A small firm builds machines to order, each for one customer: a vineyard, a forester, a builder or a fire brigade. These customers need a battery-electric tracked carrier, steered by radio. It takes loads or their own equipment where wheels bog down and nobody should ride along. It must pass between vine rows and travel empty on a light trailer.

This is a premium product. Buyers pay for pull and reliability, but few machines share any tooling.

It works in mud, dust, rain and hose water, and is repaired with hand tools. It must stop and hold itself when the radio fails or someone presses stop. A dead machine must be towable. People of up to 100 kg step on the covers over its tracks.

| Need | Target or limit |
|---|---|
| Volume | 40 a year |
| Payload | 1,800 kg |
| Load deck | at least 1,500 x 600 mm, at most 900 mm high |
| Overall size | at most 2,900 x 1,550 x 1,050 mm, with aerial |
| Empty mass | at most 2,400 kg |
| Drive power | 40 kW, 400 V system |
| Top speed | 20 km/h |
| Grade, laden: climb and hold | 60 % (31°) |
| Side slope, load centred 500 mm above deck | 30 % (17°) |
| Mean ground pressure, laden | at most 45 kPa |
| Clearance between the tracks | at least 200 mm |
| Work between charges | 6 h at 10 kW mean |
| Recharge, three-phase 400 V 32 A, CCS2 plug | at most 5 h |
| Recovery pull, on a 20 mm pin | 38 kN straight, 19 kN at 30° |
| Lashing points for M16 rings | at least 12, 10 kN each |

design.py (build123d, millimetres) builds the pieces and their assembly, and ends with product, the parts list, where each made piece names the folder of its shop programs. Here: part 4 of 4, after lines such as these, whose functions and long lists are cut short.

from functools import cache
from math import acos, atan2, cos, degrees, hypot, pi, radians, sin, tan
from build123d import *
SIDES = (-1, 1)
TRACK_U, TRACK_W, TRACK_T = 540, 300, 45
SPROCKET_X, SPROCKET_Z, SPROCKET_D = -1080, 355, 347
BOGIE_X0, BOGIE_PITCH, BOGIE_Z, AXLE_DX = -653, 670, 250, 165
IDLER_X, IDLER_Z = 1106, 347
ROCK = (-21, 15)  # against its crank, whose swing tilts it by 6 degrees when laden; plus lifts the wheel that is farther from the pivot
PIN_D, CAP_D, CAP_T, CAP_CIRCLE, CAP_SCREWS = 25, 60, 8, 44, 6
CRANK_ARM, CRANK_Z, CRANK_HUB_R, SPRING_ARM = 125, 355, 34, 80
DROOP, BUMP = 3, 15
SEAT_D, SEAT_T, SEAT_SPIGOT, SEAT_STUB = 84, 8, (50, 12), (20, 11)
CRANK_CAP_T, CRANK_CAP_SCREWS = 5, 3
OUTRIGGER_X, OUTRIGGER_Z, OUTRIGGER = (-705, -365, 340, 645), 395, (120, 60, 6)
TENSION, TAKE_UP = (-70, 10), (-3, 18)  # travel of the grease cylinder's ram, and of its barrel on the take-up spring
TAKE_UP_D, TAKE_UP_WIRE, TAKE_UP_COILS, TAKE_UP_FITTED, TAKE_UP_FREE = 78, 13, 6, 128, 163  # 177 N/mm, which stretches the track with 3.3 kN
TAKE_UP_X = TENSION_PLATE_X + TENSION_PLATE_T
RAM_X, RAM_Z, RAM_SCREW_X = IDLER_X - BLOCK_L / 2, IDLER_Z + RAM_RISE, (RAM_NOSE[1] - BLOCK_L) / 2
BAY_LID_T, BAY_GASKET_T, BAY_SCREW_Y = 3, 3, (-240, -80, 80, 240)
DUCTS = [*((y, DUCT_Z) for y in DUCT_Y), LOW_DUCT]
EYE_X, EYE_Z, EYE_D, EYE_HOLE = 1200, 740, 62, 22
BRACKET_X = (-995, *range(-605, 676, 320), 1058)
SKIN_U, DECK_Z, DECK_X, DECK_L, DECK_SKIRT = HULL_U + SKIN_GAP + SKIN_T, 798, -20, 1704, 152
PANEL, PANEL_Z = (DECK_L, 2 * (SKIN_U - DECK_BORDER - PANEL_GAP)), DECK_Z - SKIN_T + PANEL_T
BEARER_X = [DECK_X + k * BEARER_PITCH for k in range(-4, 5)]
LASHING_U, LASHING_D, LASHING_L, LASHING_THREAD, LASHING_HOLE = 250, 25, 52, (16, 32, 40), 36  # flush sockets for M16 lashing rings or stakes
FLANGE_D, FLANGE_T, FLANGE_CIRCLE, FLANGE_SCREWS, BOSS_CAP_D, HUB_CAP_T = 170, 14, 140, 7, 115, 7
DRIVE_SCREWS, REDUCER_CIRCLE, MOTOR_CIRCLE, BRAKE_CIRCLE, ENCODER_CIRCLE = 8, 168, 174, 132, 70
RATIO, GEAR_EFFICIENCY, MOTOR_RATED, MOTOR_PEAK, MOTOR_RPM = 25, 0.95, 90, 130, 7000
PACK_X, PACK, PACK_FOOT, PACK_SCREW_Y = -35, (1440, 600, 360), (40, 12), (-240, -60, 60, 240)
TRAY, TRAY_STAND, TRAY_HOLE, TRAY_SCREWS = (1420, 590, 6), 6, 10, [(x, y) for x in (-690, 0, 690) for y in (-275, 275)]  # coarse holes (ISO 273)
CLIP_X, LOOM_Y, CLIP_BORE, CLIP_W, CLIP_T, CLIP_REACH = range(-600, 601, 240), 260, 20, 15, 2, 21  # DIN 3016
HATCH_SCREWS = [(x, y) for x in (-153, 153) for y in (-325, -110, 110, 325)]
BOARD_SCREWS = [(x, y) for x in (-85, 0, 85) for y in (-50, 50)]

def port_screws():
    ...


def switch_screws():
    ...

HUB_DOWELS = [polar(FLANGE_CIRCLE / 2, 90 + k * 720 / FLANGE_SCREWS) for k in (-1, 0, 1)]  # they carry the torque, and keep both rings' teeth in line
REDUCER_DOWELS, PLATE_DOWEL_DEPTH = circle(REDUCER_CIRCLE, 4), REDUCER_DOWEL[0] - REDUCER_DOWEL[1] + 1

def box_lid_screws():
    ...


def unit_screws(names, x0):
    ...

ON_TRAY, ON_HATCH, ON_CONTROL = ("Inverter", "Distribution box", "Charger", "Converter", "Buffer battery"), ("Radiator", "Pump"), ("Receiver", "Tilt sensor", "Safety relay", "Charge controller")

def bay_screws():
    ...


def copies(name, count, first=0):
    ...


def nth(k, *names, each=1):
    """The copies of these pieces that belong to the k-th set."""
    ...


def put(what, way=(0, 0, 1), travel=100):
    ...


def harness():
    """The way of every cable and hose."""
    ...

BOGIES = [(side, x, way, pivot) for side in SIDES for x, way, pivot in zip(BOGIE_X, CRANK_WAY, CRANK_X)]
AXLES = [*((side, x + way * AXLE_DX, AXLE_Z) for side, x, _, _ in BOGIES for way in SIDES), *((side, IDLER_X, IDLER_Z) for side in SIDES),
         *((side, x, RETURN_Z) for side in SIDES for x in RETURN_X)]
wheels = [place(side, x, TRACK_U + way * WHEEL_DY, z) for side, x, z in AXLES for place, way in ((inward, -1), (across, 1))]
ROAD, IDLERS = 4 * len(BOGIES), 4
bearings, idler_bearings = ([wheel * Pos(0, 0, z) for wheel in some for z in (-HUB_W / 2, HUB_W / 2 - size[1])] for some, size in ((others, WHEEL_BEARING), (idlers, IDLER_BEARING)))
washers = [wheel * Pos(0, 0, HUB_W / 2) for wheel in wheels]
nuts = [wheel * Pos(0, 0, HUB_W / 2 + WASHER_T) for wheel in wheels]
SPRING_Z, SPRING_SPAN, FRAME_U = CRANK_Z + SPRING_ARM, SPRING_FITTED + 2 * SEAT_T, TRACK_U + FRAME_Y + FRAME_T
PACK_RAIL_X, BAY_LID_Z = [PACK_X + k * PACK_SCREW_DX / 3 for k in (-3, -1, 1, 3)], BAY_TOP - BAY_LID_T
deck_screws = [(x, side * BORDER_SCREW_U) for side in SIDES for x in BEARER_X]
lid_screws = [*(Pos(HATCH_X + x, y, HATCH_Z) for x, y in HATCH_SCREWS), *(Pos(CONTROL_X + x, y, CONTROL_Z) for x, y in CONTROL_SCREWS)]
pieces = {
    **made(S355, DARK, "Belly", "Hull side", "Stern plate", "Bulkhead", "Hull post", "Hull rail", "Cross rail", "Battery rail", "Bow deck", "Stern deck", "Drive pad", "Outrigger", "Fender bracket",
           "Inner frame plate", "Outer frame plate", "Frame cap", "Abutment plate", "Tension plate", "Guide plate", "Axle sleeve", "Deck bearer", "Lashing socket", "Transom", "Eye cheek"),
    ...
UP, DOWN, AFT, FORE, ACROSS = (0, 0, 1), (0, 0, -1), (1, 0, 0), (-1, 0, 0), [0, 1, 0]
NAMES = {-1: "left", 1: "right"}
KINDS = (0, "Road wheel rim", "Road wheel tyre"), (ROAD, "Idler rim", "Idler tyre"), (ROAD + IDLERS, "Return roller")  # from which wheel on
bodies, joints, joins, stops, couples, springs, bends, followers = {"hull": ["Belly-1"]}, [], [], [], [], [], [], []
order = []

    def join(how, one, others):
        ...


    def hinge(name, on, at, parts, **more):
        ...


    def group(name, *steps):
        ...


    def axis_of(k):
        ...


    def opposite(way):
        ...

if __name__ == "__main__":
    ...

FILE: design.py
    def wheel(k, name, on, track):
        """One wheel with its bearings: its joint, its couple with the track, and its steps on the bench."""
        first, *names = [kind for kind in KINDS if kind[0] <= k][-1]
        family, n = ("Idler", k - ROAD) if first == ROAD else ("Wheel", k if k < ROAD else k - IDLERS)
        turning, (outer, inner, spacer) = nth(k - first, *names), (f"{family} {part}" for part in ("bearing outer", "bearing inner", "spacer"))
        hinge(name, on, wheels[k].position, turning + nth(n, outer, each=2))
        join("press", turning[0], nth(n, outer, each=2))
        if on != "hull":
            bodies[on] += nth(n, inner, each=2) + nth(n, spacer) + nth(k, "Wheel washer", "Axle nut")
        couples.append({"follows": name, "drive": f"{NAMES[SIDES[track]]} track", "between": [turning[-1], f"Sprocket-{2 * track + 2}"], "belt": f"Track-{track + 1}"})
        rings = lambda j: nth(2 * n + j, outer, inner)
        return group(name, {"put": turning}, put(rings(0), opposite(axis_of(k)), 20), put(nth(n, spacer), axis_of(k), 50), put(rings(1), axis_of(k), 20))

    def nutted(k):
        return [put(nth(k, "Wheel washer"), axis_of(k), 20), put(nth(k, "Axle nut"), axis_of(k), 16)]

    # The hull and its track frames: MIG fillet welds, then the pin holes are reamed in line
    floor, eye_posts = [*copies("Battery rail", len(PACK_RAIL_X)), *copies("Hull post", 2 * len(OUTRIGGER_X)), *copies("Bulkhead", 2)], copies("Eye cheek", 2)
    order += [{"put": ["Belly-1"]}, put(copies("Weld nut", 2), AFT, 20), put(floor), put(["Stern plate-1"], AFT), put(["Earth stud-1"], FORE, 20), put(eye_posts, FORE, 20), put(["Transom-1"], FORE, 60)]
    join("weld", "Belly-1", [*copies("Weld nut", 2), *floor, *eye_posts, "Stern plate-1"])
    for s, side in enumerate(SIDES):
        out, (plate, inner, outer) = (0, side, 0), nth(s, "Hull side", "Inner frame plate", "Outer frame plate")
        posts, outside = nth(s, "Hull post", each=len(OUTRIGGER_X)), [*nth(s, "Drive pad"), *nth(s, "Outrigger", each=len(OUTRIGGER_X)), *nth(s, "Fender bracket", each=len(BRACKET_X))]
        webs, sleeves = [*nth(s, "Abutment plate", each=3), *nth(s, "Tension plate"), *nth(s, "Guide plate", each=2)], copies("Axle sleeve", 2, 14 + 2 * s)
        frame = group(f"{NAMES[side]} track frame", {"put": [inner]}, put(webs, out), put([outer], out), put(nth(s, "Frame cap")), put(sleeves, out, 130))
        order += [put([plate], out), put(nth(s, "Hull rail")), put(outside, out), put(frame, out)]
        join("weld", plate, ["Belly-1", "Stern plate-1", "Transom-1", *posts, *copies("Bulkhead", 2), *nth(s, "Hull rail"), "Bow deck-1", "Stern deck-1", *outside])
        join("weld", f"Hull rail-{s + 1}", posts)
        join("weld", f"Frame cap-{s + 1}", nth(s, "Abutment plate", each=3))
        join("weld", inner, [*nth(s, "Outrigger", each=len(OUTRIGGER_X)), *webs, *nth(s, "Frame cap"), *sleeves])
        join("weld", outer, [*webs, *nth(s, "Frame cap"), *sleeves])
    order += [put(["Bow deck-1", "Stern deck-1", *copies("Cross rail", 2)], UP, 130), put(["Box wall-1"], UP, 130), put(["Eye-1"], AFT, 70), put(["Box front-1"], UP, 140), put(["Box rim-1"], UP, 30),
              put(copies("Drain plug", 2), AFT, 20)]
    for rail, bulkhead in zip(copies("Cross rail", 2), copies("Bulkhead", 2)):
        join("weld", rail, [bulkhead, *copies("Hull rail", 2)])
    join("weld", "Stern plate-1", [*eye_posts, "Transom-1", "Earth stud-1", "Stern deck-1"])
    for post in eye_posts:
        join("weld", post, ["Eye-1", "Transom-1", "Stern deck-1"])
    join("weld", "Box wall-1", ["Stern deck-1", "Box front-1", "Box rim-1", "Eye-1"])
    join("weld", "Box front-1", ["Stern deck-1", "Box rim-1"])
    join("weld", "Belly-1", ["Bow deck-1"])
    join("weld", "Bulkhead-1", ["Bow deck-1"])
    join("weld", "Bulkhead-2", ["Stern deck-1"])

    # Drives: motor, reducer and spindle go in as a cartridge; the hub floats on the spindle, and the splined shaft turns it
    for s, side in enumerate(SIDES):
        out, into, name, centre = (0, side, 0), (0, -side, 0), NAMES[side], (SPROCKET_X, side * TRACK_U, SPROCKET_Z)
        (ring_in, ring_out), dowels, pins = nth(s, "Sprocket", each=2), nth(s, "Hub dowel", each=len(HUB_DOWELS)), nth(s, "Reducer dowel", each=len(REDUCER_DOWELS))
        taper = lambda j: nth(2 * s + j, "Hub bearing cone", "Hub bearing cup")
        hinge(f"{name} track", "hull", centre, [*nth(s, "Hub", "Hub seal", "Drive flange", "Flange O-ring", "Drive shaft", "Hub cap", "Cap O-ring", "Cap washer", "Cap screw", "Reducer carrier"), *dowels,
                                                *nth(s, "Sprocket", "Hub bearing cup", each=2), *nth(s, "Sprocket screw", "Flange screw", each=FLANGE_SCREWS)])
        hinge(f"{name} motor", "hull", centre, nth(s, "Motor rotor", "Reducer sun", "Brake disc", "Encoder disc"))
        couples.append({"follows": f"{name} motor", "drive": f"{name} track", "ratio": RATIO, "between": nth(s, "Reducer sun", "Reducer carrier"), "unit": True})
        join("press", f"Hub-{s + 1}", [*nth(s, "Hub bearing cup", each=2), *nth(s, "Hub seal"), *dowels])
        join("press", f"Drive plate-{s + 1}", pins)
        cartridge = group(f"{name} drive", {"put": nth(s, "Drive plate")}, put(nth(s, "Plate O-ring"), into, 15), put(pins, into, 30),
                          put(nth(s, "Reducer case", "Reducer carrier", "Reducer sun"), into, 20), put(nth(s, "Reducer screw", each=DRIVE_SCREWS), out, 55),
                          put(nth(s, "Spindle"), out, 20), put(nth(s, "Spindle screw", each=DRIVE_SCREWS), out, 45),
                          put(nth(s, "Motor stator", "Motor rotor"), into, 45), put(nth(s, "Motor screw", each=4), into, 135),
                          put(nth(s, "Brake body", "Brake disc"), into, 70), put(nth(s, "Brake screw", each=3), into, 65),
                          put(nth(s, "Encoder case", "Encoder disc"), into, 25), put(nth(s, "Encoder screw", each=2), into, 15))
        hub = group(f"{name} hub", {"put": nth(s, "Hub")}, put(dowels, out, 60), put(taper(0), into, 40), put(nth(s, "Hub seal"), into, 15), put(taper(1), out, 40),
                    put([ring_in], into, 60), put(nth(s, "Sprocket screw", each=FLANGE_SCREWS), into, 40), put([ring_out], out, 35))
        flange = group(f"{name} flange", {"put": nth(s, "Drive flange")}, put(nth(s, "Flange O-ring"), into, 10))
        cap = group(f"{name} cap", {"put": nth(s, "Hub cap")}, put(nth(s, "Cap O-ring"), into, 15))
        order += [put(cartridge, out, 400), put(nth(s, "Plate screw", each=DRIVE_SCREWS), out, 40), put(hub, out, 130), put(nth(s, "Tab washer"), out, 25), put(nth(s, "Locknut"), out, 20), put(flange, out, 15),
                  put(nth(s, "Flange screw", each=FLANGE_SCREWS), out, 55), put(nth(s, "Drive shaft"), out, 320), put(cap, out, 20),
                  put(nth(s, "Cap washer"), out, 10), put(nth(s, "Cap screw"), out, 50)]

    # Return rollers, and the idlers on their tension blocks. Grease is pumped in until the barrel's foot stands 3 mm off the tension plate;
    # the spring then follows the slack that the bogies give, and the foot bears the drive's pull. The ram is drawn back only to change a track, which frees 126 mm of it
    for s, side in enumerate(SIDES):
        block, take_up, out = f"{NAMES[side]} tensioner", f"{NAMES[side]} take-up", (0, side, 0)
        (barrel, ram, nut, plate), line = nth(s, "Tensioner barrel", "Tensioner ram", "Take-up nut", "Tension plate"), lambda x: [x, side * TRACK_U, RAM_Z]
        bodies[take_up] = [barrel, nut, *nth(s, "Take-up seat", "Grease valve")]
        bodies[block] = [*nth(s, "Tension block", "Sleeve screw", "Ram screw"), ram, *nth(12 + s, "Axle sleeve", "Axle")]
        joints += [{"name": take_up, "type": "slide", "on": "hull", "moves": take_up, "at": line(TAKE_UP_X), "axis": list(AFT), "range": list(TAKE_UP), "holds_by": "load"},
                   {"name": block, "type": "slide", "on": take_up, "moves": block, "at": line(IDLER_X), "axis": list(AFT), "range": list(TENSION), "holds_by": [barrel, ram]}]
        stops += [*({"joint": take_up, "at": end, "between": [part, plate]} for end, part in zip(TAKE_UP, (barrel, nut))), *({"joint": block, "at": end, "between": [ram, barrel]} for end in TENSION)]
        springs.append({"copy": f"Take-up spring-{s + 1}", "from": ["hull", line(TAKE_UP_X)], "to": [take_up, line(TAKE_UP_X + TAKE_UP_FITTED)]})
        cylinder = group(f"{NAMES[side]} cylinder", {"put": [barrel, ram]}, put(nth(s, "Tension block"), AFT, 30), put(nth(s, "Ram screw"), UP, 25))
        order += [put(nth(s, "Take-up spring"), DOWN, 250), put(nth(s, "Take-up seat"), DOWN, 250), put(cylinder, AFT, 420), put([nut], FORE, 35), put(nth(s, "Grease valve"), FORE, 15),
                  put(nth(12 + s, "Axle sleeve"), out, 130), put(nth(s, "Sleeve screw"), AFT, 40)]
    for a, (side, x, z) in list(enumerate(AXLES))[12:]:
        s, out, idler = SIDES.index(side), (0, side, 0), x == IDLER_X
        pair = [wheel(k, f"idler {k - ROAD + 1}" if idler else f"return roller {k - ROAD - IDLERS + 1}", f"{NAMES[side]} tensioner" if idler else "hull", s) for k in (2 * a, 2 * a + 1)]
        order += [put(pair[0], DOWN, 200), put(nth(a, "Axle"), out, 220), put(pair[1], out, 80), *nutted(2 * a), *nutted(2 * a + 1)]

    # Suspension: the ground lifts a bogie, and its crank presses the coil spring against the abutment plate and the buffer against the frame's cap.
    # A bogie carries 3 kN as drawn, 6 kN (laden) at 5 degrees, and 19 kN at full bump.
    for b, (side, x, way, pivot) in enumerate(BOGIES):
        s, out, into, crank, bogie = SIDES.index(side), (0, side, 0), (0, -side, 0), f"crank {b + 1}", f"bogie {b + 1}"
        (arm, cradle), (seat, fixed_seat), bush, dust, cheeks = nth(b, "Crank", "Cradle"), nth(b, "Seat", each=2), nth(b, "Bush", each=4), nth(b, "Dust ring", each=4), nth(b, "Bogie cheek", each=2)
        hinge(crank, "hull", (pivot, side * TRACK_U, CRANK_Z), [arm, seat, *bush, *dust, *nth(b, "Crank boss", "Bogie boss", "Rock stop", "Rock stop bolt", "Rock stop nut")], axis=[0, way, 0], range=[-DROOP, BUMP],
              holds_by="load")
        hinge(bogie, crank, (x, side * TRACK_U, BOGIE_Z), [cradle, *cheeks, *nth(b, "Axle sleeve", "Axle", each=2), *nth(b, "Bogie web", "Bogie pin"), *nth(b, "Bogie pin screw", each=CAP_SCREWS)],
              axis=[0, way, 0], range=list(ROCK), holds_by="load")
        stops += [{"joint": crank, "at": -DROOP, "between": nth(b, "Crank", "Droop stop")}, *({"joint": bogie, "at": end, "between": [cheeks[0], *nth(b, "Rock stop")]} for end in ROCK)]
        springs.append({"copy": f"Spring-{b + 1}", "from": [crank, [pivot + way * SEAT_T, side * TRACK_U, SPRING_Z]], "to": ["hull", [pivot + way * (SPRING_SPAN - SEAT_T), side * TRACK_U, SPRING_Z]]})
        bends.append(nth(b, "Buffer", "Crank"))
        followers.append({"joint": bogie, "between": [nth(b, "Road wheel tyre", each=4)[1 - way], f"Track-{s + 1}"], "toward": -1})
        join("press", arm, nth(b, "Crank boss", "Bogie boss"))
        join("press", f"Crank boss-{b + 1}", bush[:2])
        join("press", f"Bogie boss-{b + 1}", bush[2:])
        join("weld", cradle, nth(b, "Bogie web"))
        for cheek in cheeks:
            join("weld", cheek, [cradle, *nth(b, "Bogie web"), *nth(b, "Axle sleeve", each=2)])
        swing = group(crank, {"put": [arm]}, put(nth(b, "Crank boss"), out), put(nth(b, "Rock stop"), into, 10), put(nth(b, "Bogie boss"), into), put(bush[::2], into, 30), put(bush[1::2], out, 30),
                      put(dust[::2], into, 10), put(dust[1::2], out, 10), put(nth(b, "Rock stop bolt"), into, 85), put(nth(b, "Rock stop nut"), out, 20))
        road = {k: wheel(k, f"road wheel {k + 1}", bogie, s) for k in range(4 * b, 4 * b + 4)}
        truck = group(bogie, {"put": [cradle]}, put(nth(b, "Bogie web"), UP, 160), put(cheeks, UP, 160), put(nth(b, "Axle sleeve", each=2), out), put(nth(b, "Axle", each=2), out, 200),
                      *(step for k in road for step in (put(road[k], axis_of(k), 80), *nutted(k))))
        from_below = lambda what: {"put": what, "path": [[-way * (SEAT_SPIGOT[1] + 2), 0, 0], [0, 0, -220]]}
        order += [put(nth(b, "Buffer"), DOWN, 120), from_below([fixed_seat]), from_below(nth(b, "Spring")), from_below([seat]), from_below(swing), put(nth(b, "Crank pin"), out, 110),
                  put(nth(b, "Crank pin screw", each=CRANK_CAP_SCREWS), out, 15), put(nth(b, "Droop stop"), out, 125), put(nth(b, "Droop stop nut"), into, 15),
                  put(truck, DOWN, 120), put(nth(b, "Bogie pin"), out, 160), put(nth(b, "Bogie pin screw", each=CAP_SCREWS), out, 20)]

    # Electrics, tracks and covers
    on_tray, on_hatch, on_control = (len(unit_screws(names, 0)) for names in (ON_TRAY, ON_HATCH, ON_CONTROL))
    join("press", "Control plate-1", copies("Standoff", len(BOARD_SCREWS)))
    for k, bulkhead in enumerate(copies("Bulkhead", 2)):
        joins += [[grommet, bulkhead, "snap"] for grommet in nth(k, "Bulkhead grommet", each=len(DUCTS))]
    joins += [[grommet, plate, "snap"] for grommet, plate in zip(copies("Plate grommet", 3), ("Bow hatch-1", "Control plate-1", "Control plate-1"))]
    join("weld", "Cowl-1", ["Cowl nose-1", "Baffle-1"])
    for end in copies("Deck end", 2):
        join("weld", end, copies("Deck side", 2))
    tray = group("power tray", {"put": ["Power tray-1"]}, put([*copies("Inverter", 2), *nth(0, *ON_TRAY[1:])]), put(copies("Unit screw", on_tray), UP, 120),
                 put(copies("Cable clip", len(CLIP_X)), UP, 30), put(copies("Clip screw", len(CLIP_X)), UP, 30))
    hatch = group("cooling", {"put": ["Bow hatch-1"]}, put(["Plate grommet-1"], DOWN, 14), put(nth(0, *ON_HATCH)), put(copies("Unit screw", on_hatch, on_tray), UP, 150))
    control = group("controls", {"put": ["Control plate-1"]}, put(copies("Standoff", len(BOARD_SCREWS)), DOWN, 15), put(copies("Plate grommet", 2, 1), DOWN, 14), put(nth(0, "Control board", *ON_CONTROL), UP, 40),
                    put(copies("Board screw", len(BOARD_SCREWS)), UP, 12), put(copies("Unit screw", on_control, on_tray + on_hatch), UP, 60))
    cowl = group("cowl", {"put": ["Cowl-1"]}, put(["Baffle-1"], DOWN, 300), put(["Cowl nose-1"], FORE))
    box_lid = group("box lid", {"put": ["Box lid-1"]}, put(["Antenna-1"], UP, 25), put(["Antenna nut-1"], DOWN, 20))
    deck = group("deck frame", {"put": copies("Deck end", 2)}, put(["Deck side-1"], (0, -1, 0)), put(["Deck side-2"], (0, 1, 0)))
    switch, bearers, outer_screws = group("main switch", {"put": ["Main switch-1"]}, put(["Switch O-ring-1"], FORE, 60)), [], 2 * len(BRACKET_X) + 2
    for k, bearer in enumerate(copies("Deck bearer", len(BEARER_X))):
        join("weld", bearer, nth(k, "Lashing socket", each=2))
        bearers += group(f"bearer {k + 1}", {"put": [bearer]}, put(nth(k, "Lashing socket", each=2), UP, 60))
    for s, side in enumerate(SIDES):
        order += [put(nth(s, "Breather"), (0, side, 0), 25), {"put": nth(s, "Breather nut"), "path": [[0, -side * 100, 0], [0, 0, 200]]}]
    order += [put(copies("Bulkhead grommet", 2 * len(DUCTS)), FORE, 15), put(copies("Port gasket", 2), AFT, 20),
              put(copies("Small limiter", len(port_screws()), len(HATCH_SCREWS) + len(box_lid_screws())), AFT, 20), put(["Charge inlet-1", "Service plug-1"], AFT),
              put(copies("Port screw", len(port_screws())), AFT, 20), put(switch, AFT), put(copies("Unit screw", len(switch_screws()), on_tray + on_hatch + on_control), AFT, 20),
              *({"put": [part], "path": [[-120, 0, 0], [0, 0, 300]]} for part in ("Earth lug-1", "Earth nut-1")), put(["Battery pack-1"], UP, 500), put(copies("Battery screw", 2 * len(PACK_SCREW_Y)), UP, 500), put(tray, UP, 150), put(copies("Tray screw", len(TRAY_SCREWS)), UP, 25),
              put(["Hatch gasket-1"], UP, 20), put(copies("Small limiter", len(HATCH_SCREWS)), UP, 20), put(hatch), put(control, UP, 150), put(copies("Lid screw", len(lid_screws)), UP, 150),
              put(["Stop button-1"], AFT, 55), {"put": ["Button nut-1"], "path": [[-52, 0, 0], [0, 0, 100]]},
              {"put": copies("Track", 2), "in_place": "wound"},  # each endless loop is levered over its sprocket and the drawn-back idlers
              put(["Left fender-1", "Right fender-1"], UP, 350), put(copies("Cover screw", outer_screws), UP, 20),
              put(cowl, UP, 400), put(copies("Cover screw", 2, outer_screws), UP, 20), put(copies("Cover screw", 2, outer_screws + 2), FORE, 20),
              put(["Lid gasket-1"], UP, 20), put(copies("Small limiter", len(box_lid_screws()), len(HATCH_SCREWS)), UP, 20), put(box_lid, UP, 30), put(copies("Box screw", len(box_lid_screws())), UP, 20),
              put(["Bay gasket-1"]), put(copies("Large limiter", len(bay_screws())), UP, 20), put(["Bay lid-1"]), put(copies("Bay screw", 2 * len(BAY_SCREW_Y)), UP, 80),
              *(put([bearer]) for bearer in bearers), put(copies("Bearer screw", 2 * len(BEARER_X)), UP, 60), put(deck, UP, 170), put(["Deck panel-1"], UP, 20),
              put(copies("Deck screw", len(deck_screws)) + copies("Panel screw", 2 * len(BEARER_X)), UP, 15)]

    PAYLOAD_KG, SPROCKET_RATED, SPROCKET_PEAK = 1800, *(round(torque * RATIO * GEAR_EFFICIENCY) for torque in (MOTOR_RATED, MOTOR_PEAK))
    TOWING_N, LASHING_N = 38000, 10000  # the laden carrier's weight, which is more than its tracks pull, and one strap
    over = lambda k, lift: {f"crank {b + 1}": lift for b in (k, k + 3)}

    product = {
        "name": "Electric tracked carrier",
        "yearly": 40,
        "pieces": pieces,
        "bodies": bodies,
        "joins": joins,
        "joints": joints,
        "stops": stops,
        "bends": bends,  # a crank's bump ends on its squeezed buffer, which gives 3 degrees more in a hard landing
        "couples": couples,
        "followers": followers,
        "springs": springs,
        # Each track pulls 11.1 kN rated, which climbs 31 degrees laden, and 16 kN at peak, and runs at 20 km/h. The motors are the service brake, for which
        # the pack is charged to 95% only; each spring brake holds 1.6 times what that slope asks.
        "drives": [{"joint": f"{NAMES[side]} track", "by": nth(s, "Motor stator", "Motor rotor"), "rated": SPROCKET_RATED, "peak": SPROCKET_PEAK, "speed": 6 * MOTOR_RPM / RATIO, "brake": True}
                   for s, side in enumerate(SIDES)],
        "tools": [{"on": "Deck panel-1", "at": [DECK_X, 0, PANEL_Z], "payload_kg": PAYLOAD_KG}],
        "rolls": {"along": [-1, 0, 0], "wheels": [["left track", "Sprocket-2"], ["right track", "Sprocket-4"]], "driven_by": "left track"},
        # 400 V, 500 A: battery pack (2 x 95 mm2) > contactors and fuses in the distribution box > each inverter (2 x 25 mm2) > its motor (3 x 16 mm2, 130 A peak);
        #   also the converter (2 x 2.5 mm2), the charger (2 x 10 mm2) with its AC lead (5 x 6 mm2), and the inlet's DC pair (95 mm2).
        #   The pack's two halves are joined through the service plug in the stern (2 x 95 mm2), whose interlock contact tells the pack's management first.
        #   The inlet's protective earth goes to a stud of its own on the hull (6 mm2), and by the AC lead to the charger's case.
        # Charging: the inlet's control pilot, proximity, plug lock and thermistors (8 x 0.75 mm2) > charge controller > control board (24 V, CAN, and a contact
        #   that blocks driving while a plug is in).
        # 24 V (28.8 V on charge), 15 A: converter > buffer battery, with its fuse > main switch > control board (2 x 4 mm2), whose switches feed both brakes (2 A each),
        #   the traction contactors' coils (1.2 A), the pump (2 A) and the fans (6 A), each by a lead and a kind of plug of its own. Pump, fans, bus, logic and stop circuit have a fuse each.
        # Stop: the button's two contacts and the receiver's two, which also open when the radio is lost, lie in series in the safety relay's two channels.
        #   Its instant contact has the board brake by the motors; 1.5 s later its two delayed contacts cut the feed of brakes and contactors, whatever the board does.
        # 5 V, 0.5 A: the board's regulator > receiver and tilt sensor. Each encoder is fed and read by its inverter.
        # CAN, with 24 V for their logic: control board > distribution box > inverters, battery pack and charger.
        # Coolant: pump > battery pack, or its bypass while the coolant is the warmer > left inverter > charger > right inverter > right motor > left motor > radiator > pump.
        #   The fans draw 0.24 m3/s, which sheds the drives' 4.3 kW at 31 K over the air.
        "cables": harness(),
        "order": order,
        "show": [{"move": {"left track": -360, "right track": -360}, "seconds": 1.5},
                 {"move": {"left track": -450, "right track": -450, **over(0, 12)}, "seconds": 0.6, "steady": True},
                 {"move": {"left track": -650, "right track": -650, **over(0, 0), **over(1, 12)}, "seconds": 0.8, "steady": True},
                 {"move": {"left track": -850, "right track": -850, **over(1, 0), **over(2, 12)}, "seconds": 0.8, "steady": True},
                 {"move": {"left track": -950, "right track": -950, **over(2, 0)}, "seconds": 0.6},
                 {"move": {"left track": 0, "right track": 0}, "seconds": 2}],
        "carries": [{"on": ["Deck panel-1"], "newtons": round(9.81 * PAYLOAD_KG)}],
        "spec": {"size": [2600, 1400, 910], "grams": 2000000, "volts": 400, "watts": 40000,
                 "loads": [*({"on": "Eye-1", "newtons": newtons, "way": way, "at": [EYE_X + EYE_HOLE / 2, 0, EYE_Z]} for newtons, way in ((TOWING_N, [1, 0, 0]), (TOWING_N // 2, [0.87, 0.5, 0]))),
                           {"on": "Lashing socket-1", "newtons": LASHING_N, "way": [0.7, 0, 0.7], "at": [BEARER_X[0], -LASHING_U, PANEL_Z - 1]}]},
    }
